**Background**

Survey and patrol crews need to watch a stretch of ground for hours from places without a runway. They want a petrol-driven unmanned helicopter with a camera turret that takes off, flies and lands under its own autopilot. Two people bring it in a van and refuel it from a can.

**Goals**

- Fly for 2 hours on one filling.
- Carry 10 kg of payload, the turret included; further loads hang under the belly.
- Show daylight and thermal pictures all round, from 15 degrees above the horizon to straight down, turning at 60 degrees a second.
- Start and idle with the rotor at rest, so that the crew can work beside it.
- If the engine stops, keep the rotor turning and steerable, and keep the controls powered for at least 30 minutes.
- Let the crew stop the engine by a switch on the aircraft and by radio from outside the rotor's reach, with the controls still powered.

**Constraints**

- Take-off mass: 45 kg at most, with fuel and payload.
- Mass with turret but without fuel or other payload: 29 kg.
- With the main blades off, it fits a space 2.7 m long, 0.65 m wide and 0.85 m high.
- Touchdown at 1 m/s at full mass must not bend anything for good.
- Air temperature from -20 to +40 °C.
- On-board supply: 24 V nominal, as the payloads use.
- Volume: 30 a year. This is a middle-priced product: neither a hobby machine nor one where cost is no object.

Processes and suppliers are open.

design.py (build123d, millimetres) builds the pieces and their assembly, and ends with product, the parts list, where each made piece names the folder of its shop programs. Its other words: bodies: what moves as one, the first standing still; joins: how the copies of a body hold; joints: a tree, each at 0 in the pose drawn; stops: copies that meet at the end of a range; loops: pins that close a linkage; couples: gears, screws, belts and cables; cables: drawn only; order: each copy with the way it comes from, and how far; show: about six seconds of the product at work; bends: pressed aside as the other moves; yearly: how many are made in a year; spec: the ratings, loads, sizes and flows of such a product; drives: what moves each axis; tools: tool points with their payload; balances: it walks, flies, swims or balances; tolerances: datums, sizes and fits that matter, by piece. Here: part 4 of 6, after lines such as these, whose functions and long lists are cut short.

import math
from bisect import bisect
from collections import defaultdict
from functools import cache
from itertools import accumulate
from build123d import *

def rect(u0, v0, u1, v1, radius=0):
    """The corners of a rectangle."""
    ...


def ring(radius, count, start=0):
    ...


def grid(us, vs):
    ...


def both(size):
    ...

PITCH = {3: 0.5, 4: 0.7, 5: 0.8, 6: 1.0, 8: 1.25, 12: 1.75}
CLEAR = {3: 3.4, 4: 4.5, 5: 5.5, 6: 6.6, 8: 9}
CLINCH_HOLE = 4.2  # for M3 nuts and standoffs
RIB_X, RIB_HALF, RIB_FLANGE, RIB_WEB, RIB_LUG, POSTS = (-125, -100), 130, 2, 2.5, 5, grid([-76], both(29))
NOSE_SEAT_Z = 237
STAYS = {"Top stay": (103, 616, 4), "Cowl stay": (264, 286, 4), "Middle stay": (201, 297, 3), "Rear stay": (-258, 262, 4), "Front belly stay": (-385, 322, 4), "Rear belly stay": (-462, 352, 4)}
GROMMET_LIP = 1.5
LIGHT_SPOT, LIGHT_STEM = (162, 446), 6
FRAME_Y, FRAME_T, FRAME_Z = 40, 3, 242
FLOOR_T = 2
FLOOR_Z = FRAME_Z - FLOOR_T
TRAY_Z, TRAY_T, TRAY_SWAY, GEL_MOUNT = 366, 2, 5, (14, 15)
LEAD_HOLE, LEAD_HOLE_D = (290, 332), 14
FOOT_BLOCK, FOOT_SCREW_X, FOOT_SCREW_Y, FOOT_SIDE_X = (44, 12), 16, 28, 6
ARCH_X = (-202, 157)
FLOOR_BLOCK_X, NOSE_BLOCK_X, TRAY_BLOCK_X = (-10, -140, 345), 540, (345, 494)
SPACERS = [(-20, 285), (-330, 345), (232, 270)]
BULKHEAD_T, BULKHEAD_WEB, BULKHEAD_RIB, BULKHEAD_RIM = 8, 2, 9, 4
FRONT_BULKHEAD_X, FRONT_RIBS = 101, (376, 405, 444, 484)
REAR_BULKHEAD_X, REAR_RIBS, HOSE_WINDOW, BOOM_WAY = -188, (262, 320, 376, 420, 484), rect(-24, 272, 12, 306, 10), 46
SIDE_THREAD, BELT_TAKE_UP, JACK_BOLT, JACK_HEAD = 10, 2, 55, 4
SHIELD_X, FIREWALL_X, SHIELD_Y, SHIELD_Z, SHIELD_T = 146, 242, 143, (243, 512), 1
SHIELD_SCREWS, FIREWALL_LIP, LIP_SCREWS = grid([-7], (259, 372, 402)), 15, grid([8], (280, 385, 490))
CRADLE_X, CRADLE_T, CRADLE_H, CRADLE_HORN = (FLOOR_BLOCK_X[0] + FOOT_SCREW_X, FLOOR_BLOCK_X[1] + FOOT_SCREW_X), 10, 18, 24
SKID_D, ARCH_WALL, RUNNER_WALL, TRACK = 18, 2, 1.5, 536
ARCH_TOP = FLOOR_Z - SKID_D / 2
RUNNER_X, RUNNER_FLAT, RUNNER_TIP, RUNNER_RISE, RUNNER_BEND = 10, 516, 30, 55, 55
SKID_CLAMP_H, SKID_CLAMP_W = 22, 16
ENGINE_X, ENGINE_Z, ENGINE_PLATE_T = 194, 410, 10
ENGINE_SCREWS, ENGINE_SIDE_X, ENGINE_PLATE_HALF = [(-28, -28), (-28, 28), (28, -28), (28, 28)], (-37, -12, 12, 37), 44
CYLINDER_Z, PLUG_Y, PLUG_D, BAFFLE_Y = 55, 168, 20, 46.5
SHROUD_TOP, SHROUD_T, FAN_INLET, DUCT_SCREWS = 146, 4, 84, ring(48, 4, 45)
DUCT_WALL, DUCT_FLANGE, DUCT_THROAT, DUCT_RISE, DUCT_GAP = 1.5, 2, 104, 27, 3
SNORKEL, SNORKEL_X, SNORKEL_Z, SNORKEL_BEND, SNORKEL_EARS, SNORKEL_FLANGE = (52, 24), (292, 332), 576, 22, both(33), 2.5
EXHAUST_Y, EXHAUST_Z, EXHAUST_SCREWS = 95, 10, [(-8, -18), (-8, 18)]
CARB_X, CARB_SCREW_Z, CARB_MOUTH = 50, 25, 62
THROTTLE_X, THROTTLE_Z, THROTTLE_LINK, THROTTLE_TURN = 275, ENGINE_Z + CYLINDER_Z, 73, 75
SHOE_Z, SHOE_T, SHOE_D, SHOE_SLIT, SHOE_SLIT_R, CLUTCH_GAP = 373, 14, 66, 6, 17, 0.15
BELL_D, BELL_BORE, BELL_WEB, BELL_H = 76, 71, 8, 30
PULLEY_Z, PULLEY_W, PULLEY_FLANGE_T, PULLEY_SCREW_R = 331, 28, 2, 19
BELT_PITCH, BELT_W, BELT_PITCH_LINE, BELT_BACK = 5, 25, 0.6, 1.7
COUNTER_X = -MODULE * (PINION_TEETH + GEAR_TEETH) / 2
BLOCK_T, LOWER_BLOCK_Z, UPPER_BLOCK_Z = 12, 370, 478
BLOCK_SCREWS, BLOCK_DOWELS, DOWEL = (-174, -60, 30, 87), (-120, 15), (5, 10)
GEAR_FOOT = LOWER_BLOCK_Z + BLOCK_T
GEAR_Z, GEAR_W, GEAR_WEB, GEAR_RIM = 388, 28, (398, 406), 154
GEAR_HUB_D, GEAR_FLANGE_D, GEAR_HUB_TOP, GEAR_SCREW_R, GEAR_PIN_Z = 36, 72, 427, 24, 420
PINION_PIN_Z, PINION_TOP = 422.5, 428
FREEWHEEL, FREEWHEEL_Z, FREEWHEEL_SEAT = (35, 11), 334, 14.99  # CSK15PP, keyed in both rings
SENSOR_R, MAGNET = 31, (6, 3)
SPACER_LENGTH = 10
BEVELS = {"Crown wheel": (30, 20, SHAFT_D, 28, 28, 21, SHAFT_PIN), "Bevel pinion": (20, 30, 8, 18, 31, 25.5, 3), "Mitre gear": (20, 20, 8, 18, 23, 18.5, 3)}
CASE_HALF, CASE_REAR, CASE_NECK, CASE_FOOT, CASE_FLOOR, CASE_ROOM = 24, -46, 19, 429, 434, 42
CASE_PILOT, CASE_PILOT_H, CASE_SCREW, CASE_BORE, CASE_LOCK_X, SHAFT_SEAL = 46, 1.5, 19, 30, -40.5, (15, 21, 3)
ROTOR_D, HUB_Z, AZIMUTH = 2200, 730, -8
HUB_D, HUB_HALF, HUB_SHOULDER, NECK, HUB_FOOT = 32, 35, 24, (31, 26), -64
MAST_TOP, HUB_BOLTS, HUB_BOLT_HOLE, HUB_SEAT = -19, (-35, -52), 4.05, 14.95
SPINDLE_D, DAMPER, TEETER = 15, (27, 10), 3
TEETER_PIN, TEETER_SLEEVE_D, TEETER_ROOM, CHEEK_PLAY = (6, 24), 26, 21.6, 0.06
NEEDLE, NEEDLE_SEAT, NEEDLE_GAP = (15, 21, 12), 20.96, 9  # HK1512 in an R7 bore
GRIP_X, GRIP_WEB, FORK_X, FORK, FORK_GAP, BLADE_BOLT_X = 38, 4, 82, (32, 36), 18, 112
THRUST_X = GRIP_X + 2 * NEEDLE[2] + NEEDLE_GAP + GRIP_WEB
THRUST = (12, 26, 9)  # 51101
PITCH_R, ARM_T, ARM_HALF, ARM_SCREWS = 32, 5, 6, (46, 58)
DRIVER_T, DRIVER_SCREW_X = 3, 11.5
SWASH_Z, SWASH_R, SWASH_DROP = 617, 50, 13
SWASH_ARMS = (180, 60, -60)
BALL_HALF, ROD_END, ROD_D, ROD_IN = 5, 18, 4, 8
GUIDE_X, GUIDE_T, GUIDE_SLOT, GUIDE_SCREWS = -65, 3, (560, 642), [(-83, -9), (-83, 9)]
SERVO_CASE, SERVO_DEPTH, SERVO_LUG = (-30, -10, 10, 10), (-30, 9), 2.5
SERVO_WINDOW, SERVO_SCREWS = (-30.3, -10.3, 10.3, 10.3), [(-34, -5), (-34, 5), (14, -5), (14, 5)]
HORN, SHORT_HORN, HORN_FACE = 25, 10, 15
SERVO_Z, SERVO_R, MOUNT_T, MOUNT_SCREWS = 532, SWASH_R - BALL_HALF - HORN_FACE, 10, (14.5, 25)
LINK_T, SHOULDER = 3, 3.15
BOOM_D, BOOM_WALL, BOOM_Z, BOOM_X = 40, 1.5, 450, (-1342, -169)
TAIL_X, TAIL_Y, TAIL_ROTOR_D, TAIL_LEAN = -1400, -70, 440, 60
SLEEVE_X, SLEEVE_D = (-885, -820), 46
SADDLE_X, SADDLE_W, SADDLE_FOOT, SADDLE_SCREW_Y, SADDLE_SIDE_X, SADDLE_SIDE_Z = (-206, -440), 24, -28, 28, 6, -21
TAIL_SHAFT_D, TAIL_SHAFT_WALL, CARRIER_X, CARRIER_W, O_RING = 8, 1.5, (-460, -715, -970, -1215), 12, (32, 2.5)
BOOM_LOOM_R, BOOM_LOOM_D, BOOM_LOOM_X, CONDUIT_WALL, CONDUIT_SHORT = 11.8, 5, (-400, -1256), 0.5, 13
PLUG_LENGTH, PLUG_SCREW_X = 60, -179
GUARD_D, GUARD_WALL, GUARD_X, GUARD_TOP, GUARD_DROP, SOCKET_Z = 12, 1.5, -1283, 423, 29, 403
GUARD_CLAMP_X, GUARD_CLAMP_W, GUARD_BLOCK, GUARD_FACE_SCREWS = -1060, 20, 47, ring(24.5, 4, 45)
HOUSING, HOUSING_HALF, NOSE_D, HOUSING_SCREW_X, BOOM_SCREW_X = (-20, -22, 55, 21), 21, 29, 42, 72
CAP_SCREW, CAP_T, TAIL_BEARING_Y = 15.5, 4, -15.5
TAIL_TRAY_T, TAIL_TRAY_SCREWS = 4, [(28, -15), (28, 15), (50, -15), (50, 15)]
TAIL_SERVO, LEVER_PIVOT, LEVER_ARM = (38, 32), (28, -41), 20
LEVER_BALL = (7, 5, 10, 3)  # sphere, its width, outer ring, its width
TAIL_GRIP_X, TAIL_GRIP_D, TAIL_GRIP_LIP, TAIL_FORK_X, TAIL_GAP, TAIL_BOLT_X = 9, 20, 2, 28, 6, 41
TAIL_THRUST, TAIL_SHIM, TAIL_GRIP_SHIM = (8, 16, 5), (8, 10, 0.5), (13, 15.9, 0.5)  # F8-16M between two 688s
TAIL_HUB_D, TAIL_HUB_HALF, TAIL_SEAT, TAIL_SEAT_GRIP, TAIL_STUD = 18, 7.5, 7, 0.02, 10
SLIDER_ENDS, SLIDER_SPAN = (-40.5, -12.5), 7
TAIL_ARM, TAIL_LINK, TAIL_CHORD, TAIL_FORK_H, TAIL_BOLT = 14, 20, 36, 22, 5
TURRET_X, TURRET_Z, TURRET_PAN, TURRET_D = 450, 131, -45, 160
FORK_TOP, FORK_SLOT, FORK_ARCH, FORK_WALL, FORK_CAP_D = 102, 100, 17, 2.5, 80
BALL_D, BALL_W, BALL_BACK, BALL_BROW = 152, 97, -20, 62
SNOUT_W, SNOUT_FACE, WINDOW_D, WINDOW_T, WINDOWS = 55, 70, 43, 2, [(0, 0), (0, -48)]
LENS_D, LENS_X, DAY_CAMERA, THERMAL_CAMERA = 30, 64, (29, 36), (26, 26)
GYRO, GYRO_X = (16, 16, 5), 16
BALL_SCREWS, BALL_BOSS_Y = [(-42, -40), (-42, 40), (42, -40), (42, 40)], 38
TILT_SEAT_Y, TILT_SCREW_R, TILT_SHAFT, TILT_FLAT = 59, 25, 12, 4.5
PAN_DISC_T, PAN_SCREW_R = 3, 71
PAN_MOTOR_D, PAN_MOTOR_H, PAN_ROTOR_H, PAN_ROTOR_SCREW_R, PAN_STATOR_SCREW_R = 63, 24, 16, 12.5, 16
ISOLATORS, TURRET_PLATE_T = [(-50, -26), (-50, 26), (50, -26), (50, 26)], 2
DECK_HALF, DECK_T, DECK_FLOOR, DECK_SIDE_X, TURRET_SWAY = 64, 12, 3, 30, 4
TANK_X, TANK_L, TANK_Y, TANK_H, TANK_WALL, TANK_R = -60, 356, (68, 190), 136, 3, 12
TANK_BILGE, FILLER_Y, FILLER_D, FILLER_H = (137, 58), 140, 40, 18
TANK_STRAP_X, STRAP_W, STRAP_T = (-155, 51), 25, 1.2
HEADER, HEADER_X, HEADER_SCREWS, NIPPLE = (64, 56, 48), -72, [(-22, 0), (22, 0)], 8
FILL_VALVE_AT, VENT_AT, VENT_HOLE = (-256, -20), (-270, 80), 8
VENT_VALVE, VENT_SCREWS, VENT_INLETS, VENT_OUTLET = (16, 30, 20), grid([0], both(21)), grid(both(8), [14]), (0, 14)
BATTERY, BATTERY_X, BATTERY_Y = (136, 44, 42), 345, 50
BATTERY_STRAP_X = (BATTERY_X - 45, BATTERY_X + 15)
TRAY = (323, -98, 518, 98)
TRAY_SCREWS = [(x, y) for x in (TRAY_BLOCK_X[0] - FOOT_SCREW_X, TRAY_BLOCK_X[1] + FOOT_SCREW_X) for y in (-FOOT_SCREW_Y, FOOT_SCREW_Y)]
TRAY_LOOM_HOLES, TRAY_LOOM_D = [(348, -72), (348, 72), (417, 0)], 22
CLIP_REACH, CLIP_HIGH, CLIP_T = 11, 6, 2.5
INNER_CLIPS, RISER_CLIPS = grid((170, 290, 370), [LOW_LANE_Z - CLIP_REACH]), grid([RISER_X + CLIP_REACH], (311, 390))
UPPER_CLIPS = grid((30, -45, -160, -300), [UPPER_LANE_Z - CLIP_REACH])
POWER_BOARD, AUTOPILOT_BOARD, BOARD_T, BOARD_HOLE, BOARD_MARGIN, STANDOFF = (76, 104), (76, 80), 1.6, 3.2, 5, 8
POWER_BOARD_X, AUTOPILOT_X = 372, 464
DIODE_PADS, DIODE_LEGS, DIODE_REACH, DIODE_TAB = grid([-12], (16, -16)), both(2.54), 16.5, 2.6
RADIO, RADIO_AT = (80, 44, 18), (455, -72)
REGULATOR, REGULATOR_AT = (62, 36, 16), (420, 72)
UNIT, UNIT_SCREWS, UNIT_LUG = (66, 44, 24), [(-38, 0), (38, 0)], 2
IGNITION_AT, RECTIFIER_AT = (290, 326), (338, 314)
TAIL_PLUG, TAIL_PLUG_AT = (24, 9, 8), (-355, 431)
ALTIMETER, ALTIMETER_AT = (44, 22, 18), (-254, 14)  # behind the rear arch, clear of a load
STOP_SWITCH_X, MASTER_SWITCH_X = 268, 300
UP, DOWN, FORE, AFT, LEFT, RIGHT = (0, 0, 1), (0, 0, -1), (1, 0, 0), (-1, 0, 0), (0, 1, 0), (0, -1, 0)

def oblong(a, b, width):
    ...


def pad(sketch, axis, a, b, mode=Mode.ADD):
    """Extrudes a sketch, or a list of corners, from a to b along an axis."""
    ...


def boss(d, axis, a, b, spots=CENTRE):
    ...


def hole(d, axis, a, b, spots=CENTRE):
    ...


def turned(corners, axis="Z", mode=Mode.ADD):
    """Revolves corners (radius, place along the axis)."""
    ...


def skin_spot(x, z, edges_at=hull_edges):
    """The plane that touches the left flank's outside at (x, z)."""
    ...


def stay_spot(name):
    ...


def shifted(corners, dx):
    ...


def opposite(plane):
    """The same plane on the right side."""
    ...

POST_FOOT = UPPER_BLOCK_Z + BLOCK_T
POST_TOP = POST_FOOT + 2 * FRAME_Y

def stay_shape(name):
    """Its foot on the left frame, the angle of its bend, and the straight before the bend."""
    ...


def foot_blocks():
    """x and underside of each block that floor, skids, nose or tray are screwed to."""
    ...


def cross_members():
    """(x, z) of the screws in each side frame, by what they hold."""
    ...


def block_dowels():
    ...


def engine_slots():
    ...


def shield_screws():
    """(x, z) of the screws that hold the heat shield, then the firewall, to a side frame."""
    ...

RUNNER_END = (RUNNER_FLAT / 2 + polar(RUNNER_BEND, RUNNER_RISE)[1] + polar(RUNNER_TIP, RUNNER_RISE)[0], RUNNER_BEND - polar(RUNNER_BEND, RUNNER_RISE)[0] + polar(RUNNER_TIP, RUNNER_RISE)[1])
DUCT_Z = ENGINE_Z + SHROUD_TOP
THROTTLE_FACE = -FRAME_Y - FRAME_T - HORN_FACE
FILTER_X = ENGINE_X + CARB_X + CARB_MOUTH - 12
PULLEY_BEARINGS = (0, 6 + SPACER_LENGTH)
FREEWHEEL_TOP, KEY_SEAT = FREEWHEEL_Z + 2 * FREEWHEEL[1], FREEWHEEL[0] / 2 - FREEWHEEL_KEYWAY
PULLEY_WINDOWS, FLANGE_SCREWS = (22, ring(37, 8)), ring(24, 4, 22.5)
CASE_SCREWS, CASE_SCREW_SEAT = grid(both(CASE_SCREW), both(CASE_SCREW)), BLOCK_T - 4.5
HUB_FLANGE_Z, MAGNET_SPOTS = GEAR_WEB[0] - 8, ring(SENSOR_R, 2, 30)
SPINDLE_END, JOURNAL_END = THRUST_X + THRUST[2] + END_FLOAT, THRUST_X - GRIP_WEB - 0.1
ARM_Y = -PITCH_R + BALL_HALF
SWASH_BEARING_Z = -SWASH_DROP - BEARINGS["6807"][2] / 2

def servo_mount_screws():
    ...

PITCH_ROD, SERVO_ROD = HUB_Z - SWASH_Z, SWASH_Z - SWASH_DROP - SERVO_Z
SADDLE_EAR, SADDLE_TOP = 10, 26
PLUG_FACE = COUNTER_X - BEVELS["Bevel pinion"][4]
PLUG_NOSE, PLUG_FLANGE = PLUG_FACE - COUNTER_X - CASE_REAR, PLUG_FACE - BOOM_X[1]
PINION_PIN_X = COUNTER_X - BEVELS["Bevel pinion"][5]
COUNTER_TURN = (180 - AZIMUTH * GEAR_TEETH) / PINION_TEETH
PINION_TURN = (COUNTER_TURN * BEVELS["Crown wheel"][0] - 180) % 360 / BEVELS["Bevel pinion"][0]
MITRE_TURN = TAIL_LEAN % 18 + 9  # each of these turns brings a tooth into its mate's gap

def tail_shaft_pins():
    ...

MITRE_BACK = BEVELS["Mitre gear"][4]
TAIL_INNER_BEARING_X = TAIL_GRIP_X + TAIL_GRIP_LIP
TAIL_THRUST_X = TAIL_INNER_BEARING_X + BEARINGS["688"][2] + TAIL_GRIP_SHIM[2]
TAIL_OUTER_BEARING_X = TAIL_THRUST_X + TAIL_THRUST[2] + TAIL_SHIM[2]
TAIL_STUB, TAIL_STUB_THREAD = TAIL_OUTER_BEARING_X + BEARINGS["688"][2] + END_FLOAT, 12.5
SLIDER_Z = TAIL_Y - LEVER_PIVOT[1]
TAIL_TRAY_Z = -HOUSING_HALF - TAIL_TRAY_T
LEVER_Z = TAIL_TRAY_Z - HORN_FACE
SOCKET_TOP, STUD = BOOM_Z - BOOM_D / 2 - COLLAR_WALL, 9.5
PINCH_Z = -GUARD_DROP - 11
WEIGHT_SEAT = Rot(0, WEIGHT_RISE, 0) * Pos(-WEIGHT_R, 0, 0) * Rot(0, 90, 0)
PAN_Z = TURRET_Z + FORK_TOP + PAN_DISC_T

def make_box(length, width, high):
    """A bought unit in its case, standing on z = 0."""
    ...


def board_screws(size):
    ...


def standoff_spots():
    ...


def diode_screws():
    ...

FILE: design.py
def make_avionics_tray():
    with BuildPart() as tray:
        pad(rect(*TRAY, 12), "Z", 0, TRAY_T)
        hole(CLEAR[5], "Z", 0, TRAY_T, TRAY_SCREWS)
        hole(CLINCH_HOLE, "Z", 0, TRAY_T, standoff_spots() + diode_screws())
        hole(TRAY_LOOM_D, "Z", 0, TRAY_T, TRAY_LOOM_HOLES)
    return tray.part


def bare_board(size):
    with BuildPart() as board:
        pad(rect(-size[0] / 2, -size[1] / 2, size[0] / 2, size[1] / 2), "Z", 0, BOARD_T)
        hole(BOARD_HOLE, "Z", 0, BOARD_T, board_screws(size))
    return board.part


def make_power_board():
    with BuildPart() as board:
        add(bare_board(POWER_BOARD))
        hole(1.1, "Z", 0, BOARD_T, [(x + leg, y) for x, y in DIODE_PADS for leg in DIODE_LEGS])
    return board.part


def make_autopilot_board():
    return bare_board(AUTOPILOT_BOARD)


def make_lugged_unit():
    with BuildPart() as unit:
        add(make_box(*UNIT))
        pad(oblong(*UNIT_SCREWS, 10), "Z", 0, UNIT_LUG)
        hole(CLEAR[3], "Z", 0, UNIT_LUG, UNIT_SCREWS)
    return unit.part


def make_master_switch():
    with BuildPart() as switch:
        pad(rect(-14, -8, 14, 8, 1), "Z", -22, -FLOOR_T)
        pad(rect(-11, -0.4, 11, 0.4), "Z", -30, -22)
        turned([(0, -FLOOR_T), (6, -FLOOR_T), (6, 9), (2, 9), (2.8, 24, 2.4), (0, 24)])
    return switch.part


def make_radio():
    with BuildPart() as radio:
        add(make_box(*RADIO))
        boss(9, "X", RADIO[0] / 2, RADIO[0] / 2 + 70, [(0, RADIO[2] / 2)])
    return radio.part


def make_satellite_receiver():
    with BuildPart() as receiver:
        turned([(0, 0), (22, 0), (22, 14, 6), (0, 14)])
    return receiver.part


def make_stop_switch():
    with BuildPart() as switch:
        pad(rect(-6.5, -4, 6.5, 4), "Z", -12, -FLOOR_T)
        pad(rect(-5, -0.4, 5, 0.4), "Z", -17, -12)
        turned([(0, -FLOOR_T), (3, -FLOOR_T), (3, 5), (1.35, 5), (1.65, 14.7, 1.4), (0, 14.7)])
    return switch.part


def make_cable_grommet(bore, d, plate):
    with BuildPart() as grommet:
        turned([(bore / 2, -2), (d / 2 + 2.5, -2, 1), (d / 2 + 2.5, 0), (d / 2 + 0.2, 0), (d / 2 + 0.2, plate), (d / 2 + 2.5, plate), (d / 2 + 2.5, plate + 2, 1), (bore / 2, plate + 2)])
    return grommet.part


def make_boom_grommet():
    r = BOOM_LOOM_D / 2 + 2
    with BuildPart() as grommet:
        turned([(3.6, -2.8), (r + 0.3, -2.8), (r + 0.15, 0), (r + 1.5, 0), (r + 1.5, 1.2, 0.6), (3.6, 1.2)])
    return grommet.part


def make_loom_clip():
    """The origin is under its screw; the loom runs along Y."""
    with BuildPart() as clip:
        pad(rect(-CLIP_REACH, -4, 4, 4), "Z", 0, CLIP_T)
        boss(2 * CLIP_HIGH - 0.2, "Y", -4, 4, [(-CLIP_REACH, CLIP_HIGH)])
        hole(9, "Y", -4, 4, [(-CLIP_REACH, CLIP_HIGH)])
        hole(CLEAR[3], "Z", 0, CLIP_T)
    return clip.part


# ---------------------------------------------------------------- where each copy stands, and the body that it moves with
AT, BODIES = defaultdict(list), defaultdict(list, frame=[])


def at(x, y, z, way=UP, x_way=None):
    """A place whose own Z points the given way."""
    return Plane((x, y, z), x_way or (UP if abs(way[0]) > 0.9 else FORE), way).location


def put(body, name, *places):
    copies = [f"{name}-{len(AT[name]) + k + 1}" for k in range(len(places))]
    AT[name] += places
    BODIES[body] += copies
    return copies


def put_bearing(size, shaft, housing, place):
    return put(shaft, f"Bearing {size} inner", place) + put(housing, f"Bearing {size} outer", place)


def each(name):
    return [f"{name}-{k + 1}" for k in range(len(AT[name]))]


def copies(name, piece):
    return [place * piece for place in AT[name]]


def place_of(copy):
    name, _, count = copy.rpartition("-")
    return AT[name][int(count) - 1]


def point(place, x=0, y=0, z=0):
    return tuple(round(v, 4) for v in (place * Pos(x, y, z)).position)


def way_of(place, way=UP):
    return tuple(round(v, 6) for v in (place * Pos(*way)).position - place.position)


# Fairing
for name in ("Cowl left", "Cowl right", "Rear fairing left", "Rear fairing right", "Cowl tape", "Rear tape", "Seam strip left", "Seam strip right", "Shoulder strip left", "Shoulder strip right",
             "Fairing rib", "Cone former", "Belly panel", "Nose"):
    put("frame", name, Pos())
nose_screws = put("frame", "Button screw M5x16", *(at(NOSE_BLOCK_X + FOOT_SCREW_X, y, NOSE_SEAT_Z, DOWN) for y in both(FOOT_SCREW_Y)))
stay_screws, skin_screws, grommets = {}, {}, {}
for name, (_, _, d) in STAYS.items():
    foot, spot = stay_shape(name)[0], stay_spot(name)
    put("frame", name, foot.location, opposite(foot).location)
    stay_screws[name] = put("frame", "Button screw M4x12", *(at(foot.origin.X, side * FRAME_Y, foot.origin.Z, (0, -side, 0)) for side in (1, -1)))
    grommets[name] = put("frame", f"Grommet M{d}", spot.location, opposite(spot).location)
    skin_screws[name] = put("frame", f"Skin screw M{d}", *(place_of(copy) * Pos(0, 0, GROMMET_LIP) for copy in grommets[name]))
put("frame", "Position light", skin_spot(*LIGHT_SPOT).location, opposite(skin_spot(*LIGHT_SPOT)).location)

# Frame and skids
put("frame", "Side frame", Pos(0, FRAME_Y, 0), Pos(0, -FRAME_Y - FRAME_T, 0))
put("frame", "Foot block", *(Pos(x, 0, z) for x, z in foot_blocks()))
spacers = put("frame", "Frame spacer", *(at(x, 0, z, LEFT) for x, z in SPACERS))
posts = put("frame", "Frame spacer", *(Pos(x, y, POST_FOOT + FRAME_Y) for x, y in POSTS))
post_screws = put("frame", "Screw M4x20", *(at(x, y, UPPER_BLOCK_Z, DOWN) for x, y in POSTS))
rib_screws = put("frame", "Button screw M4x12", *(at(x, y, POST_TOP + RIB_LUG) for x, y in POSTS))
put("frame", "Front bulkhead", Pos(FRONT_BULKHEAD_X, 0, 0) * Rot(0, 0, 180))
put("frame", "Rear bulkhead", Pos(REAR_BULKHEAD_X, 0, 0))
frame_screws = {side: {name: put("frame", "Button screw M4x12", *(at(x, side * (FRAME_Y + FRAME_T), z, (0, side, 0)) for x, z in spots)) for name, spots in cross_members().items()} for side in (1, -1)}
put("frame", "Floor", Pos(0, 0, FLOOR_Z))

floor_screws = put("frame", "Button screw M5x12", *(at(x + dx, y, FLOOR_Z, DOWN) for x in FLOOR_BLOCK_X for dx, y in grid(both(FOOT_SCREW_X), both(FOOT_SCREW_Y)) if x + dx not in CRADLE_X))
put("frame", "Tank cradle", *(Pos(x, 0, FRAME_Z) for x in CRADLE_X))
cradle_screws = put("frame", "Screw M5x30", *(at(x, y, FLOOR_Z - CRADLE_H, DOWN) for x, y in grid(CRADLE_X, both(FOOT_SCREW_Y))))
dowels = {side: put("frame", "Pin 5x10", *(at(x, side * (FRAME_Y + FRAME_T - DOWEL[1]), z, (0, side, 0)) for x, z in block_dowels())) for side in (1, -1)}
ducts = {}
for side, hand in ((1, "left"), (-1, "right")):
    out, lips = (0, side, 0), [(FIREWALL_X - x, z) for x, z in LIP_SCREWS]
    ducts[hand] = {"shield": put("frame", f"Heat shield {hand}", Pos(SHIELD_X, 0, 0)), "firewall": put("frame", f"Firewall {hand}", Pos(FIREWALL_X, 0, 0) * Rot(0, 0, 180)), "out": out,
                   "nuts": put("frame", "Clinch nut M3", *(at(x, side * (SHIELD_Y - 2 * SHIELD_T), z, (0, -side, 0)) for x, z in lips)),
                   "screws": put("frame", "Screw M3x6", *(at(x, side * (FRAME_Y + FRAME_T + SHIELD_T), z, out) for x, z in shield_screws()), *(at(x, side * SHIELD_Y, z, out) for x, z in lips))}
put("frame", "Skid arch", *(at(x, 0, SKID_D / 2, UP, LEFT) for x in ARCH_X))
put("frame", "Skid runner", *(Pos(RUNNER_X, y, SKID_D / 2) for y in both(TRACK / 2)))
put("frame", "Skid cap", *(runner * Rot(0, 0, turn) * Pos(RUNNER_END[0], 0, RUNNER_END[1]) * Rot(0, 90 - RUNNER_RISE, 0) for runner in AT["Skid runner"] for turn in (0, 180)))
put("frame", "Skid clamp", *(Pos(x, y, ARCH_TOP) for x, y in grid(ARCH_X, both(FOOT_SCREW_Y))))
skid_screws = put("frame", "Screw M5x35", *(clamp * at(x, 0, SKID_D / 2 - 0.5 - SKID_CLAMP_H, DOWN) for clamp in AT["Skid clamp"] for x in both(FOOT_SCREW_X)))

# Engine and transmission
ENGINE, ROTOR = Pos(ENGINE_X, 0, 0), Rot(0, 0, AZIMUTH)
COUNTER = Pos(COUNTER_X, 0, 0) * Rot(0, 0, COUNTER_TURN)
put("frame", "Engine plate", ENGINE * Pos(0, 0, ENGINE_Z))
slot_washers = {side: put("frame", "Washer M5", *(at(x, side * (FRAME_Y + FRAME_T), z, (0, side, 0)) for x, z in engine_slots())) for side in (1, -1)}
slot_screws = {side: put("frame", "Screw M5x16", *(place_of(washer) * Pos(0, 0, 1) for washer in washers)) for side, washers in slot_washers.items()}
put("frame", "Jack bolt", at(FRONT_BULKHEAD_X + BULKHEAD_T / 2 + JACK_HEAD, 0, ENGINE_Z - ENGINE_PLATE_T / 2, AFT))
put("frame", "Jack nut", at(ENGINE_X - ENGINE_PLATE_HALF, 0, ENGINE_Z - ENGINE_PLATE_T / 2, AFT))
put("frame", "Engine", ENGINE * Pos(0, 0, ENGINE_Z))
put("crank", "Crankshaft", ENGINE * Pos(0, 0, ENGINE_Z))
engine_screws = put("frame", "Screw M6x20", *(ENGINE * at(x, y, ENGINE_Z - ENGINE_PLATE_T, DOWN) for x, y in ENGINE_SCREWS))
put("frame", "Intake duct", Pos())
duct_screws = put("frame", "Screw M3x6", *(ENGINE * at(x, y, DUCT_Z + DUCT_FLANGE) for x, y in DUCT_SCREWS))
put("frame", "Silencer", *(ENGINE * Pos(0, y, ENGINE_Z + EXHAUST_Z) for y in both(EXHAUST_Y)))
silencer_screws = put("frame", "Screw M5x16", *(flange * at(x, y, -5, DOWN) for flange in AT["Silencer"] for x, y in EXHAUST_SCREWS))
CARB = ENGINE * Pos(CARB_X, 0, THROTTLE_Z)
put("frame", "Carburettor", CARB)
put("throttle lever", "Throttle lever", Pos(THROTTLE_X, 0, THROTTLE_Z))
carb_screws = put("frame", "Screw M5x16", *(CARB * at(5, 0, z, FORE) for z in both(CARB_SCREW_Z)))
put("frame", "Air filter", at(FILTER_X, 0, THROTTLE_Z, FORE))
put("frame", "Air box", Pos())
snorkel_screws = put("frame", "Tapping screw", *(at(SNORKEL_X[0] + SNORKEL_FLANGE, y, SNORKEL_Z, FORE) for y in SNORKEL_EARS))
put("crank", "Clutch shoe", ENGINE * Pos(0, 0, SHOE_Z))
put("crank", "Clutch bell", ENGINE * Pos(0, 0, PULLEY_Z + PULLEY_W))
put("crank", "Clutch liner", ENGINE * Pos(0, 0, PULLEY_Z + PULLEY_W + BELL_WEB))
put("crank", "Small pulley", ENGINE * Pos(0, 0, PULLEY_Z))
put("crank", "Pulley flange", ENGINE * Pos(0, 0, PULLEY_Z - PULLEY_FLANGE_T))
pulley_screws = put("crank", "Screw M4x35", *(ENGINE * at(x, y, PULLEY_Z - PULLEY_FLANGE_T, DOWN) for x, y in ring(PULLEY_SCREW_R, 4)))
clutch_bearings = [put_bearing("6901", "crank", "crank", ENGINE * Pos(0, 0, PULLEY_Z + z)) for z in PULLEY_BEARINGS]
clutch_spacers = put("crank", "Bearing spacer", *(ENGINE * Pos(0, 0, z) for z in (PULLEY_Z + 6, SHOE_Z - 2 * SPACER_LENGTH, SHOE_Z - SPACER_LENGTH)))
crank_washer = put("crank", "Washer M8", ENGINE * at(0, 0, PULLEY_Z, DOWN))
crank_screw = put("crank", "Screw M8x16", ENGINE * at(0, 0, PULLEY_Z - 1.6, DOWN))
put("frame", "Belt", Pos(COUNTER_X, 0, PULLEY_Z + (PULLEY_W - BELT_W) / 2))
put("frame", "Bearing block", at(0, 0, GEAR_FOOT, DOWN), Pos(0, 0, UPPER_BLOCK_Z))
block_bearings = [put_bearing(size, body, "frame", block * Pos(x, 0, 0)) for block in AT["Bearing block"] for size, body, x in (("6905", "rotor", 0), ("6002", "countershaft", COUNTER_X))]
put("frame", "Bevel case", Pos(COUNTER_X, 0, BOOM_Z))
put("frame", "Shaft seal", Pos(COUNTER_X, 0, CASE_FOOT))
case_screws = put("frame", "Screw M4x16", *(at(x, y, UPPER_BLOCK_Z + CASE_SCREW_SEAT) for x, y in shifted(CASE_SCREWS, COUNTER_X)))
put("countershaft", "Countershaft", COUNTER)
put("countershaft", "Pinion", COUNTER)
put("countershaft", "Crown wheel", COUNTER * Pos(0, 0, BOOM_Z))
counter_pins = put("countershaft", "Spring pin 5x28", *(COUNTER * at(0, -14, z, LEFT) for z in (PINION_PIN_Z, BOOM_Z + BEVELS["Crown wheel"][5])))
put("countershaft", "Large pulley", COUNTER * Pos(0, 0, PULLEY_Z))
put("countershaft", "Large flange", COUNTER * Pos(0, 0, PULLEY_Z - PULLEY_FLANGE_T))
flange_screws = put("countershaft", "Button screw M4x8", *(COUNTER * at(x, y, PULLEY_Z - PULLEY_FLANGE_T, DOWN) for x, y in FLANGE_SCREWS))
put("countershaft", "Freewheel", *(COUNTER * Pos(0, 0, FREEWHEEL_Z + k * FREEWHEEL[1]) for k in range(2)))
put("countershaft", "Freewheel key", COUNTER * Pos(0, 0, FREEWHEEL_Z))
put("countershaft", "Countershaft key", COUNTER)
put("countershaft", "Pulley spacer", COUNTER * Pos(0, 0, FREEWHEEL_TOP))
pulley_washer = put("countershaft", "Wide washer M6", COUNTER * at(0, 0, FREEWHEEL_Z, DOWN))
pulley_screw = put("countershaft", "Screw M6x20", COUNTER * at(0, 0, FREEWHEEL_Z - 1.6, DOWN))
put("rotor", "Mast", ROTOR)
put("rotor", "Gear hub", ROTOR)
put("rotor", "Main gear", ROTOR)
gear_pin = put("rotor", "Spring pin 5x35", ROTOR * at(0, -17.5, GEAR_PIN_Z, LEFT))
gear_washers = put("rotor", "Washer M5", *(ROTOR * at(x, y, GEAR_WEB[1]) for x, y in ring(GEAR_SCREW_R, 6)))
gear_screws = put("rotor", "Screw M5x16", *(place_of(washer) * Pos(0, 0, 1) for washer in gear_washers))
put("rotor", "Magnet", *(ROTOR * Pos(x, y, HUB_FLANGE_Z) for x, y in MAGNET_SPOTS))
put("rotor", "Mast spacer", Pos(0, 0, GEAR_HUB_TOP))
put("frame", "Speed sensor", at(SENSOR_R, 0, HUB_FLANGE_Z - 1.5, DOWN))
put("frame", "Sensor nut", at(SENSOR_R, 0, LOWER_BLOCK_Z, DOWN), at(SENSOR_R, 0, GEAR_FOOT))

# Rotor head, swashplate and servos
def put_servo(horn, place, turn=0):
    """The servo with its horn, and the places of its screws."""
    return put("frame", "Servo", place) + put(horn, "Servo horn", place * Rot(0, 0, turn)), [place * at(x, y, SERVO_LUG) for x, y in SERVO_SCREWS]


def put_rod(name, body, low, high, foot, span):
    """An upright rod between two bodies; the Z of foot is the axis of its lower ball, and its X points up the rod."""
    ends = [foot, foot * Pos(span, 0, 0) * Rot(0, 0, 180)]
    return {"rod": put(body, name, foot * Rot(0, 90, 0)), "ends": put(body, "Rod end", *ends), "balls": put(low, "Rod end ball", ends[0]) + put(high, "Rod end ball", ends[1]),
            "nuts": put(body, "Rod nut", *(end * at(ROD_END, 0, 0, FORE) for end in ends))}


def put_ball_screw(body, ball):
    return put(body, "Screw M3x16", place_of(ball) * Pos(0, 0, BALL_HALF))


HEAD, SWASH = ROTOR * Pos(0, 0, HUB_Z), Pos(0, 0, SWASH_Z)
put("rotor", "Hub", HEAD)
hub_bolts = put("rotor", "Hub bolt", *(HEAD * at(0, -NECK[1] / 2, z, RIGHT) for z in HUB_BOLTS))
hub_nuts = put("rotor", "Lock nut M4", *(HEAD * at(0, NECK[1] / 2, z, LEFT) for z in HUB_BOLTS))
put("rotor", "Teeter sleeve", HEAD)
teeter_pin = put("spindle", "Teeter pin", HEAD * at(0, -TEETER_PIN[1] / 2, 0, LEFT))
put("rotor", "Driver plate", HEAD * Pos(0, 0, HUB_FOOT))
driver_screws = put("rotor", "Button screw M3x10", *(HEAD * at(x, 0, HUB_FOOT - DRIVER_T, DOWN) for x in both(DRIVER_SCREW_X)))
put("spindle", "Spindle", HEAD)
blades = []
for k, side in enumerate((HEAD, HEAD * Rot(0, 0, 180)), 1):
    grip = f"blade {k}"
    put("rotor", "Damper", side * at(HUB_HALF - DAMPER[1], 0, 0, FORE))
    put(grip, "Grip", side)
    put(grip, "Pitch arm", side)
    put(grip, "Main blade", side)
    rod = put_rod("Pitch rod", f"pitch rod {k}", "turning swash", grip, side * at(0, -PITCH_R, -PITCH_ROD, RIGHT, UP), PITCH_ROD)
    blades.append({"place": side, **rod, "shoe": put(f"driver shoe {k}", "Slide shoe", side * Pos(0, -PITCH_R, HUB_FOOT - DRIVER_T / 2)),
                   "ball screws": put_ball_screw("turning swash", rod["balls"][0]) + put_ball_screw(grip, rod["balls"][1]),
                   "bearings": put(grip, "Needle bearing", *(side * at(x, 0, 0, FORE) for x in (GRIP_X, GRIP_X + NEEDLE[2] + NEEDLE_GAP))),
                   "spacer": put(grip, "Needle spacer", side * at(GRIP_X + NEEDLE[2], 0, 0, FORE)),
                   "thrust": put(grip, "Thrust housing race", side * at(THRUST_X, 0, 0, FORE)) + put("spindle", "Thrust shaft race", side * at(THRUST_X + THRUST[2] - 3, 0, 0, FORE)),
                   "washer": put("spindle", "Wide washer M8", side * at(SPINDLE_END, 0, 0, FORE)),
                   "screw": put("spindle", "Screw M8x16", side * at(SPINDLE_END + 2, 0, 0, FORE)),
                   "arm screws": put(grip, "Screw M4x10", *(side * at(x, ARM_Y, 0, RIGHT) for x in ARM_SCREWS)),
                   "bolt": put(grip, "Blade bolt", side * at(BLADE_BOLT_X, 0, FORK[1] / 2)), "nut": put(grip, "Lock nut M8", side * at(BLADE_BOLT_X, 0, -FORK[1] / 2, DOWN))})
put("swash ball", "Swash ball", SWASH)
put("turning swash", "Swash ball race", SWASH)
put("turning swash", "Turning swash ring", SWASH * ROTOR)
swash_bearing = put("turning swash", "Swash bearing inner", SWASH * Pos(0, 0, SWASH_BEARING_Z)) + put("fixed swash", "Swash bearing outer", SWASH * Pos(0, 0, SWASH_BEARING_Z))
put("fixed swash", "Fixed swash ring", SWASH * Pos(0, 0, -SWASH_DROP))
put("frame", "Swash guide", Pos(GUIDE_X, 0, UPPER_BLOCK_Z + BLOCK_T))
guide_shoe = put("guide shoe", "Slide shoe", at(GUIDE_X - GUIDE_T / 2, 0, SWASH_Z - SWASH_DROP, FORE))
guide_screws = put("frame", "Button screw M4x12", *(at(x, y, UPPER_BLOCK_Z + BLOCK_T + GUIDE_T) for x, y in GUIDE_SCREWS))
mount_screws = put("frame", "Screw M3x20", *(at(x, y, UPPER_BLOCK_Z, DOWN) for x, y in servo_mount_screws()))
swash_servos = []
for k, angle in enumerate(SWASH_ARMS, 1):
    place = Rot(0, 0, angle) * at(SERVO_R, HORN, SERVO_Z, FORE)
    put("frame", "Servo mount", place)
    unit, screws = put_servo(f"swash horn {k}", place)
    rod = put_rod("Servo rod", f"servo rod {k}", f"swash horn {k}", "fixed swash", Rot(0, 0, angle) * at(SWASH_R, 0, SERVO_Z, FORE), SERVO_ROD)
    top = put_ball_screw("fixed swash", rod["balls"][1]) if k > 1 else put("fixed swash", "Guide pin", place_of(rod["balls"][1]) * Pos(0, 0, -BALL_HALF))
    swash_servos.append({"place": place, "unit": unit, "screws": put("frame", "Screw M3x8", *screws), **rod,
                         "ball screws": put(f"swash horn {k}", "Screw M3x14", place_of(rod["balls"][0]) * Pos(0, 0, BALL_HALF)) + top})

# Boom and tail
def put_link(name, body, first, second, place, span):
    """A flat link along the X of its place, on two shoulder screws in the bodies that it joins."""
    return {"link": put(body, name, place * Pos(0, 0, (SHOULDER - LINK_T) / 2)), "pins": put(first, "Shoulder screw", place) + put(second, "Shoulder screw", place * Pos(span, 0, 0))}


BOOM, TAIL = Pos(0, 0, BOOM_Z), Pos(TAIL_X, 0, BOOM_Z)
TAIL_TURN = at(0, 0, 0, RIGHT, (-math.sin(math.radians(TAIL_LEAN)), 0, math.cos(math.radians(TAIL_LEAN))))
TAIL_ROTOR = TAIL * Pos(0, TAIL_Y, 0) * TAIL_TURN
put("frame", "Boom", BOOM)
put("frame", "Boom saddle", *(BOOM * Pos(x, 0, 0) for x in SADDLE_X))
put("frame", "Boom cap", *AT["Boom saddle"])
cap_screws = put("frame", "Screw M5x20", *(saddle * at(0, y, SADDLE_EAR) for saddle in AT["Boom saddle"] for y in both(SADDLE_SCREW_Y)))
put("frame", "Boom sleeve", BOOM * at(SLEEVE_X[0], 0, 0, FORE))
put("frame", "Boom plug", BOOM * at(PLUG_FACE, 0, 0, AFT))
put("frame", "Shaft carrier", *(BOOM * at(x, 0, 0, AFT, LEFT) for x in CARRIER_X))
put("frame", "O ring", *(carrier * Pos(0, 0, CARRIER_W / 2) for carrier in AT["Shaft carrier"]))
put("frame", "Conduit", BOOM * Pos(0, BOOM_LOOM_R, 0))
plug_screw = put("frame", "Button screw M4x8", BOOM * at(PLUG_SCREW_X, 0, BOOM_D / 2))
lock_screw = put("frame", "Screw M4x20", at(COUNTER_X + CASE_LOCK_X, 0, UPPER_BLOCK_Z))
plug_bearings = [put_bearing("688", "tail shaft", "frame", place_of("Boom plug-1") * Pos(0, 0, z)) for z in (0, PLUG_FLANGE)]
shaft_bearings = [put_bearing("688", "tail shaft", "frame", place) for place in (*AT["Shaft carrier"], TAIL * at(MITRE_BACK, 0, 0, FORE))]
put("tail shaft", "Tail shaft", BOOM)
PINION = BOOM * Rot(PINION_TURN, 0, 0)
put("tail shaft", "Pinion shaft", PINION)
put("tail shaft", "Bevel pinion", PINION * at(COUNTER_X, 0, 0, AFT))
pinion_pin = put("tail shaft", "Spring pin 3x16", PINION * at(PINION_PIN_X, -8, 0, LEFT))
put("tail shaft", "Mitre gear", TAIL * Rot(MITRE_TURN, 0, 0) * at(0, 0, 0, FORE))
shaft_pins = put("tail shaft", "Spring pin 3x16", *(BOOM * place * Pos(0, 0, -8) for place in tail_shaft_pins()))
put("frame", "Tail spigot", TAIL)
put("frame", "Tail housing", TAIL)
put("frame", "Housing cap", TAIL)
boom_screw = put("frame", "Button screw M4x8", TAIL * at(BOOM_SCREW_X, 0, BOOM_D / 2))
housing_screws = put("frame", "Button screw M4x12", TAIL * at(HOUSING_SCREW_X, 0, HOUSING_HALF), TAIL * at(HOUSING_SCREW_X, HOUSING[1], 0, RIGHT))
housing_cap_screws = put("frame", "Button screw M3x10", *(TAIL * at(x, HOUSING[3] + CAP_T, z, LEFT) for x, z in grid(both(CAP_SCREW), both(CAP_SCREW))))
output_bearings = [put_bearing("688", "tail rotor", "frame", TAIL * at(0, y, 0, LEFT)) for y in (TAIL_BEARING_Y - 5, MITRE_BACK)]
OUTPUT = TAIL * TAIL_TURN * Rot(180, 0, 0)
put("tail rotor", "Tail output shaft", OUTPUT)
put("tail rotor", "Mitre gear", OUTPUT)
output_pins = put("tail rotor", "Spring pin 3x16", *(OUTPUT * at(0, -8, z, LEFT) for z in (BEVELS["Mitre gear"][5], TAIL_Y)))
put("tail rotor", "Tail hub", TAIL_ROTOR)
tail_hub_washer = put("tail rotor", "Washer M5", TAIL_ROTOR * Pos(0, 0, TAIL_HUB_HALF))
tail_hub_nut = put("tail rotor", "Lock nut M5", TAIL_ROTOR * Pos(0, 0, TAIL_HUB_HALF + 1))
put("tail slider", "Pitch slider", TAIL_ROTOR)
put("tail slider", "Pitch yoke", TAIL_ROTOR)
slider_bearings = [put_bearing("6800", "tail slider", "slider ring", TAIL_ROTOR * Pos(0, 0, z - 2.5)) for z in (SLIDER_Z, SLIDER_Z - SLIDER_SPAN)]
put("slider ring", "Slider ring", TAIL * Pos(0, LEVER_PIVOT[1], 0))
tail_blades = []
for k, side in enumerate((TAIL_ROTOR, TAIL_ROTOR * Rot(0, 0, 180)), 1):
    grip = f"tail blade {k}"
    put(grip, "Tail grip", side)
    put(grip, "Tail blade", side)
    tail_blades.append({"place": side, **put_link("Pitch link", f"pitch link {k}", "tail slider", grip, side * at(TAIL_GRIP_X, TAIL_ARM, -TAIL_LINK, AFT), TAIL_LINK),
                        "bearings": [put_bearing("688", "tail rotor", grip, side * at(x, 0, 0, FORE)) for x in (TAIL_INNER_BEARING_X, TAIL_OUTER_BEARING_X)],
                        "grip shim": put(grip, "Tail grip shim", side * at(TAIL_THRUST_X - TAIL_GRIP_SHIM[2], 0, 0, FORE)),
                        "thrust": put(grip, "Tail thrust housing race", side * at(TAIL_THRUST_X, 0, 0, FORE)) + put("tail rotor", "Tail thrust shaft race", side * at(TAIL_THRUST_X + TAIL_THRUST[2] - 1.5, 0, 0, FORE)),
                        "shim": put("tail rotor", "Tail shim", side * at(TAIL_THRUST_X + TAIL_THRUST[2], 0, 0, FORE)),
                        "washer": put("tail rotor", "Washer M5", side * at(TAIL_STUB, 0, 0, FORE)),
                        "screw": put("tail rotor", "Button screw M5x12", side * at(TAIL_STUB + 1, 0, 0, FORE)),
                        "bolt": put(grip, "Tail blade bolt", side * at(TAIL_BOLT_X, 0, -TAIL_FORK_H / 2, DOWN)), "nut": put(grip, "Lock nut M5", side * at(TAIL_BOLT_X, 0, TAIL_FORK_H / 2))})
put("frame", "Tail tray", TAIL)
tail_tray_screws = put("frame", "Button screw M3x10", *(TAIL * at(x, y, TAIL_TRAY_Z, DOWN) for x, y in TAIL_TRAY_SCREWS))
TAIL_SERVO_PLACE, LEVER = TAIL * at(*TAIL_SERVO, TAIL_TRAY_Z, DOWN, AFT), TAIL * Pos(*LEVER_PIVOT, LEVER_Z)
tail_servo, screws = put_servo("tail horn", TAIL_SERVO_PLACE, 90)
tail_servo_screws = put("frame", "Screw M3x6", *screws)
put("tail lever", "Tail lever", LEVER)
LEVER_EYE = LEVER * Pos(-LEVER_PIVOT[0], 0, LINK_T / 2)
lever_ball = put("slider ring", "Lever ball", LEVER_EYE) + put("tail lever", "Lever ball race", LEVER_EYE)
lever_ball_screw = put("slider ring", "Screw M3x12", LEVER_EYE * at(0, 0, -LEVER_BALL[1] / 2, DOWN))
lever_pivot = put("frame", "Shoulder screw", LEVER * at(0, 0, SHOULDER, DOWN))
tail_link = put_link("Servo link", "tail link", "tail horn", "tail lever", TAIL * at(TAIL_SERVO[0] + SHORT_HORN, TAIL_SERVO[1], LEVER_Z, DOWN, RIGHT), THROTTLE_LINK)
put("frame", "Tail guard", Pos(GUARD_X, 0, 0))
put("frame", "Guard collar", Pos(GUARD_X, 0, BOOM_Z))
put("frame", "Guard socket", Pos(GUARD_X, 0, SOCKET_TOP))
put("frame", "Guard clamp", BOOM * Pos(GUARD_CLAMP_X, 0, 0))
pinch_screw = put("frame", "Screw M4x16", BOOM * at(GUARD_CLAMP_X, -9, PINCH_Z, RIGHT))
face_screws = put("frame", "Screw M3x6", *(BOOM * at(GUARD_CLAMP_X + GUARD_CLAMP_W / 2, y, z, FORE) for y, z in GUARD_FACE_SCREWS))

# Throttle
THROTTLE_SERVO = at(THROTTLE_X, -FRAME_Y - FRAME_T, THROTTLE_Z - THROTTLE_LINK, RIGHT, AFT)
throttle_servo, screws = put_servo("throttle horn", THROTTLE_SERVO, 90)
throttle_screws = put("frame", "Screw M3x6", *screws)
throttle_link = put_link("Servo link", "throttle link", "throttle horn", "throttle lever", at(THROTTLE_X + HORN, THROTTLE_FACE, THROTTLE_Z - THROTTLE_LINK, RIGHT, UP), THROTTLE_LINK)

# Turret
PAN = Pos(TURRET_X, 0, PAN_Z)
TURRET = Pos(TURRET_X, 0, TURRET_Z) * Rot(0, 0, TURRET_PAN)
TILT_MOTOR, PLATE = TURRET * at(0, TILT_SEAT_Y, 0, LEFT), PAN * Pos(0, 0, PAN_MOTOR_H)
put("frame", "Turret deck", Pos(TURRET_X, 0, FRAME_Z))
put("frame", "Isolator", *(Pos(TURRET_X + x, y, FRAME_Z + DECK_FLOOR) for x, y in ISOLATORS))
isolator_screws = put("frame", "Button screw M4x8", *(at(TURRET_X + x, y, FRAME_Z, DOWN) for x, y in ISOLATORS))
put("frame", "Turret plate", PLATE)
plate_screws = put("frame", "Button screw M4x8", *(PLATE * at(x, y, TURRET_PLATE_T) for x, y in ISOLATORS))
put("frame", "Pan stator", PAN)
stator_screws = put("frame", "Screw M3x8", *(PLATE * at(x, y, TURRET_PLATE_T) for x, y in ring(PAN_STATOR_SCREW_R, 4, 45)))
put("frame", "Slip ring", PLATE * Pos(0, 0, TURRET_PLATE_T))
put("turret fork", "Slip ring rotor", *AT["Slip ring"])
put("turret fork", "Pan rotor", PAN * Rot(0, 0, TURRET_PAN))
put("turret fork", "Pan disc", TURRET * Pos(0, 0, FORK_TOP))
pan_rotor_screws = put("turret fork", "Screw M3x8", *(TURRET * at(x, y, FORK_TOP, DOWN) for x, y in ring(PAN_ROTOR_SCREW_R, 4, 45)))
fork_screws = put("turret fork", "Tapping screw", *(TURRET * at(x, y, FORK_TOP + PAN_DISC_T) for x, y in ring(PAN_SCREW_R, 4, 45)))
put("turret fork", "Gimbal controller", TURRET * at(-42, 0, FORK_TOP, DOWN))
put("turret fork", "Video encoder", TURRET * at(42, 0, FORK_TOP, DOWN))
put("turret fork", "Turret fork", TURRET)
put("turret fork", "Fork cap", TURRET, TURRET * Rot(0, 0, 180))
put("turret fork", "Tilt stator", TILT_MOTOR)
put("turret ball", "Tilt rotor", TILT_MOTOR)
tilt_screws = put("turret fork", "Tapping screw", *(TURRET * at(x, TILT_SEAT_Y + 2, z, LEFT) for x, z in ring(TILT_SCREW_R, 3, 90)))
tilt_bearing = put_bearing("6800", "turret ball", "turret fork", TURRET * at(0, -FORK_SLOT / 2 - 3, 0, RIGHT))
put("turret ball", "Tilt axle", TURRET * at(0, -FORK_SLOT / 2 - 8, 0, LEFT))
put("turret ball", "Turret ball", TURRET)
put("turret ball", "Ball cover", TURRET)
put("turret ball", "Balance weight", TURRET * WEIGHT_SEAT)
weight_screw = put("turret ball", "Tapping screw", TURRET * WEIGHT_SEAT * Pos(0, 0, 2.5))
cover_screws = put("turret ball", "Tapping screw", *(TURRET * at(BALL_BACK - 3, y, z, AFT) for y, z in BALL_SCREWS))
for camera, window, (y, z) in zip(("Day camera", "Thermal camera"), ("Day window", "Thermal window"), WINDOWS):
    put("turret ball", camera, TURRET * Pos(LENS_X, y, z))
    put("turret ball", window, TURRET * at(SNOUT_FACE - WINDOW_T - 0.5, y, z, FORE))
put("turret ball", "Camera gyro", TURRET * Pos(GYRO_X, 0, DAY_CAMERA[0] / 2))

# Fuel and electrics
SIDES = (Pos(), Rot(0, 0, 180))
put("frame", "Fuel tank", *(Pos(TANK_X, 0, FRAME_Z) * side for side in SIDES))
put("frame", "Tank stopper", *(tank * Pos(0, FILLER_Y, TANK_H + FILLER_H) for tank in AT["Fuel tank"]))
put("frame", "Tank strap", *(Pos(x, 0, FRAME_Z) * side for side in SIDES for x in TANK_STRAP_X))
put("frame", "Header tank", Pos(HEADER_X, 0, FRAME_Z))
header_screws = put("frame", "Button screw M4x8", *(at(x, y, FLOOR_Z, DOWN) for x, y in shifted(HEADER_SCREWS, HEADER_X)))
put("frame", "Fill valve", at(*FILL_VALVE_AT, FLOOR_Z, DOWN))
put("frame", "Fill valve nut", *AT["Fill valve"])
put("frame", "Vent grommet", Pos(*VENT_AT, FLOOR_Z))
VENT = Pos(REAR_BULKHEAD_X, 0, REAR_RIBS[-1] + BLOCK_T / 2)
put("frame", "Vent valve", VENT)
vent_screws = put("frame", "Screw M3x6", *(VENT * at(x, y, UNIT_LUG) for x, y in VENT_SCREWS))
put("frame", "Battery", *(Pos(BATTERY_X, side * (BATTERY_Y + BATTERY[1] / 2), FRAME_Z) for side in (1, -1)))
put("frame", "Battery strap", *(Pos(x, side * (BATTERY_Y + BATTERY[1] / 2), FRAME_Z) for side in (1, -1) for x in BATTERY_STRAP_X))
put("frame", "Avionics tray", Pos(0, 0, TRAY_Z))
put("frame", "Gel mount", *(Pos(x, y, TRAY_Z - GEL_MOUNT[1]) for x, y in TRAY_SCREWS))
tray_screws = put("frame", "Button screw M5x8", *(at(x, y, TRAY_Z + TRAY_T) for x, y in TRAY_SCREWS))
put("frame", "Power board", Pos(POWER_BOARD_X, 0, TRAY_Z + STANDOFF))
put("frame", "Battery diode", *(Pos(x, y, TRAY_Z + TRAY_T) * side for (x, y), side in zip(diode_screws(), SIDES)))
diode_nuts = put("frame", "Clinch nut M3", *(at(x, y, TRAY_Z, DOWN) for x, y in diode_screws()))
tab_screws = put("frame", "Button screw M3x10", *(diode * Pos(0, 0, DIODE_TAB) for diode in AT["Battery diode"]))
put("frame", "Autopilot board", Pos(AUTOPILOT_X, 0, TRAY_Z + STANDOFF))
board_spots = [Pos(x, y, TRAY_Z + STANDOFF) for x, y in standoff_spots()]
put("frame", "Standoff", *(spot * Pos(0, 0, -STANDOFF) for spot in board_spots))
standoff_screws = put("frame", "Screw M3x8", *(spot * Pos(0, 0, BOARD_T) for spot in board_spots))

put("frame", "Radio", Pos(*RADIO_AT, TRAY_Z + TRAY_T))
put("frame", "Servo regulator", Pos(*REGULATOR_AT, TRAY_Z + TRAY_T))
put("frame", "Ignition unit", at(IGNITION_AT[0], FRAME_Y + FRAME_T, IGNITION_AT[1], LEFT))
put("frame", "Rectifier", at(RECTIFIER_AT[0], -FRAME_Y - FRAME_T, RECTIFIER_AT[1], RIGHT))
lug_screws = put("frame", "Screw M3x6", *(unit * at(u, v, UNIT_LUG) for unit in AT["Ignition unit"] + AT["Rectifier"] for u, v in UNIT_SCREWS))
put("frame", "Tail lead plug", at(TAIL_PLUG_AT[0], FRAME_Y + FRAME_T, TAIL_PLUG_AT[1], LEFT))
put("frame", "Lead grommet", at(LEAD_HOLE[0], -FRAME_Y, LEAD_HOLE[1], RIGHT))
put("frame", "Tray grommet", *(Pos(x, y, TRAY_Z) for x, y in TRAY_LOOM_HOLES))
put("frame", "Boom grommet", *(at(x, BOOM_D / 2, BOOM_Z, LEFT) for x in BOOM_LOOM_X))
clips, clip_screws = {}, {}
for side, upper in ((1, UPPER_CLIPS), (-1, UPPER_CLIPS[:1])):
    out, face = (0, side, 0), side * (FRAME_Y + FRAME_T)
    spots = [*(at(x, side * FRAME_Y, z, (0, -side, 0), DOWN) for x, z in INNER_CLIPS), *(at(x, face, z, out) for x, z in RISER_CLIPS), *(at(x, face, z, out, DOWN) for x, z in upper)]
    clips[side], clip_screws[side] = put("frame", "Loom clip", *spots), put("frame", "Screw M3x6", *(spot * Pos(0, 0, CLIP_T) for spot in spots))
put("frame", "Altimeter", Pos(*ALTIMETER_AT, FRAME_Z))
put("frame", "Satellite receiver", Pos(SADDLE_X[1], 0, BOOM_Z + SADDLE_TOP))
put("frame", "Stop switch", at(STOP_SWITCH_X, 0, FLOOR_Z, DOWN))
put("frame", "Switch nut", *AT["Stop switch"])
put("frame", "Master switch", at(MASTER_SWITCH_X, 0, FLOOR_Z, DOWN))
put("frame", "Master switch nut", *AT["Master switch"])

# ---------------------------------------------------------------- the product
AL_6061, AL_7075, AL_SHEET, AL_SOFT = "aluminium 6061-T6", "aluminium 7075-T6", "aluminium 5052-H32", "aluminium 6061-T4"
STEEL, CASE_STEEL, STAINLESS, STAINLESS_DRAWN, ACETAL = "alloy steel 42CrMo4", "case-hardening steel 16MnCr5", "stainless steel 303", "stainless steel 304", "acetal (POM)"
YELLOW, SMOKE, GREY, BLACK = "#f7b200 paint", "#2b2730 paint", "#7d7a88 paint", "#17181b paint"
BRIGHT, GRAPHITE, DARK, UNPAINTED = "aluminium", "#55595e paint", "#202226 paint", "black plastic"
JOINS, JOINTS, STOPS, LOOPS, COUPLES, BENDS, DRIVES = [], [], [], [], [], [], []


def made(material, finish, **more):
    return {"material": material, "finish": finish, **more}


def bought(name, material, finish, grams, threads=(), **more):
    return {"bought": name, "material": material, "finish": finish, "grams": grams, **({"threads": list(threads)} if threads else {}), **more}


def thread(d, a, b, male=False):
    return {"male": male, "d": d, "pitch": PITCH[d], "from": a, "to": b}


def join(how, *pairs):
    JOINS.extend([a, b, how] for a, b in pairs)


def joint(name, kind, on, moves, place, axis=UP, **more):
    JOINTS.append({"name": name, "type": kind, "on": on, "moves": moves, "at": point(place), "axis": way_of(place, axis), **more})


def loop(first, second, place, axis=UP, **more):
    LOOPS.append({"between": [first, second], "at": point(place), "axis": way_of(place, axis), **more})


def drive(name, fixed, moving, rated, peak, speed):
    DRIVES.append({"joint": name, "by": [fixed, moving], "rated": rated, "peak": peak, "speed": speed, "brake": False})


ENGINE_THREADS = [*(thread(6, (x, y, 0), (x, y, 12)) for x, y in ENGINE_SCREWS), *(thread(5, (x, y + dy, EXHAUST_Z), (x, y + dy, EXHAUST_Z + 13)) for y in both(EXHAUST_Y) for x, dy in EXHAUST_SCREWS),
                  *(thread(5, (CARB_X, 0, CYLINDER_Z + z), (CARB_X - 12, 0, CYLINDER_Z + z)) for z in both(CARB_SCREW_Z)),
                  *(thread(3, (x, y, SHROUD_TOP), (x, y, SHROUD_TOP - SHROUD_T)) for x, y in DUCT_SCREWS)]


PIECES = {
    "Cowl left": made("ASA", YELLOW, inside=UNPAINTED),
    "Cowl right": made("ASA", YELLOW, inside=UNPAINTED),
    "Rear fairing left": made("ASA", YELLOW),
    "Rear fairing right": made("ASA", YELLOW),
    "Cowl tape": bought("glass fibre tape 25 x 280, laid in methacrylate adhesive", "glass fibre", "#d8dcd2 plastic", 7),
    "Rear tape": bought("glass fibre tape 25 x 640, laid in methacrylate adhesive", "glass fibre", "#d8dcd2 plastic", 16),
    "Seam strip left": made("PA12", UNPAINTED),
    "Seam strip right": made("PA12", UNPAINTED),
    "Shoulder strip left": made("PA12", UNPAINTED),
    "Shoulder strip right": made("PA12", UNPAINTED),
    "Fairing rib": made("PA12", UNPAINTED),
    "Cone former": made("PA12", UNPAINTED),
    "Belly panel": made("ASA", SMOKE),
    "Nose": made("PA12", SMOKE),
    "Top stay": made(AL_SOFT, BRIGHT),
    "Cowl stay": made(AL_SOFT, BRIGHT),
    "Middle stay": made(AL_SOFT, BRIGHT),
    "Rear stay": made(AL_SOFT, BRIGHT),
    "Front belly stay": made(AL_SOFT, BRIGHT),
    "Rear belly stay": made(AL_SOFT, BRIGHT),
    "Grommet M4": bought("canopy grommet 4 x 7 x 12", "rubber EPDM", "black rubber", 0.4),
    "Grommet M3": bought("canopy grommet 3 x 5 x 8", "rubber EPDM", "black rubber", 0.2),
    "Skin screw M4": {"bought": "ISO7380 M4x12", "finish": "blackened steel"},
    "Skin screw M3": {"bought": "ISO7380 M3x12", "finish": "blackened steel"},
    "Position light": bought("LED position light 5 V 0.5 W, silicone body", "silicone", "#d8dde0 plastic", 5),
    "Side frame": made(AL_6061, BRIGHT),
    "Front bulkhead": made(AL_6061, BRIGHT),
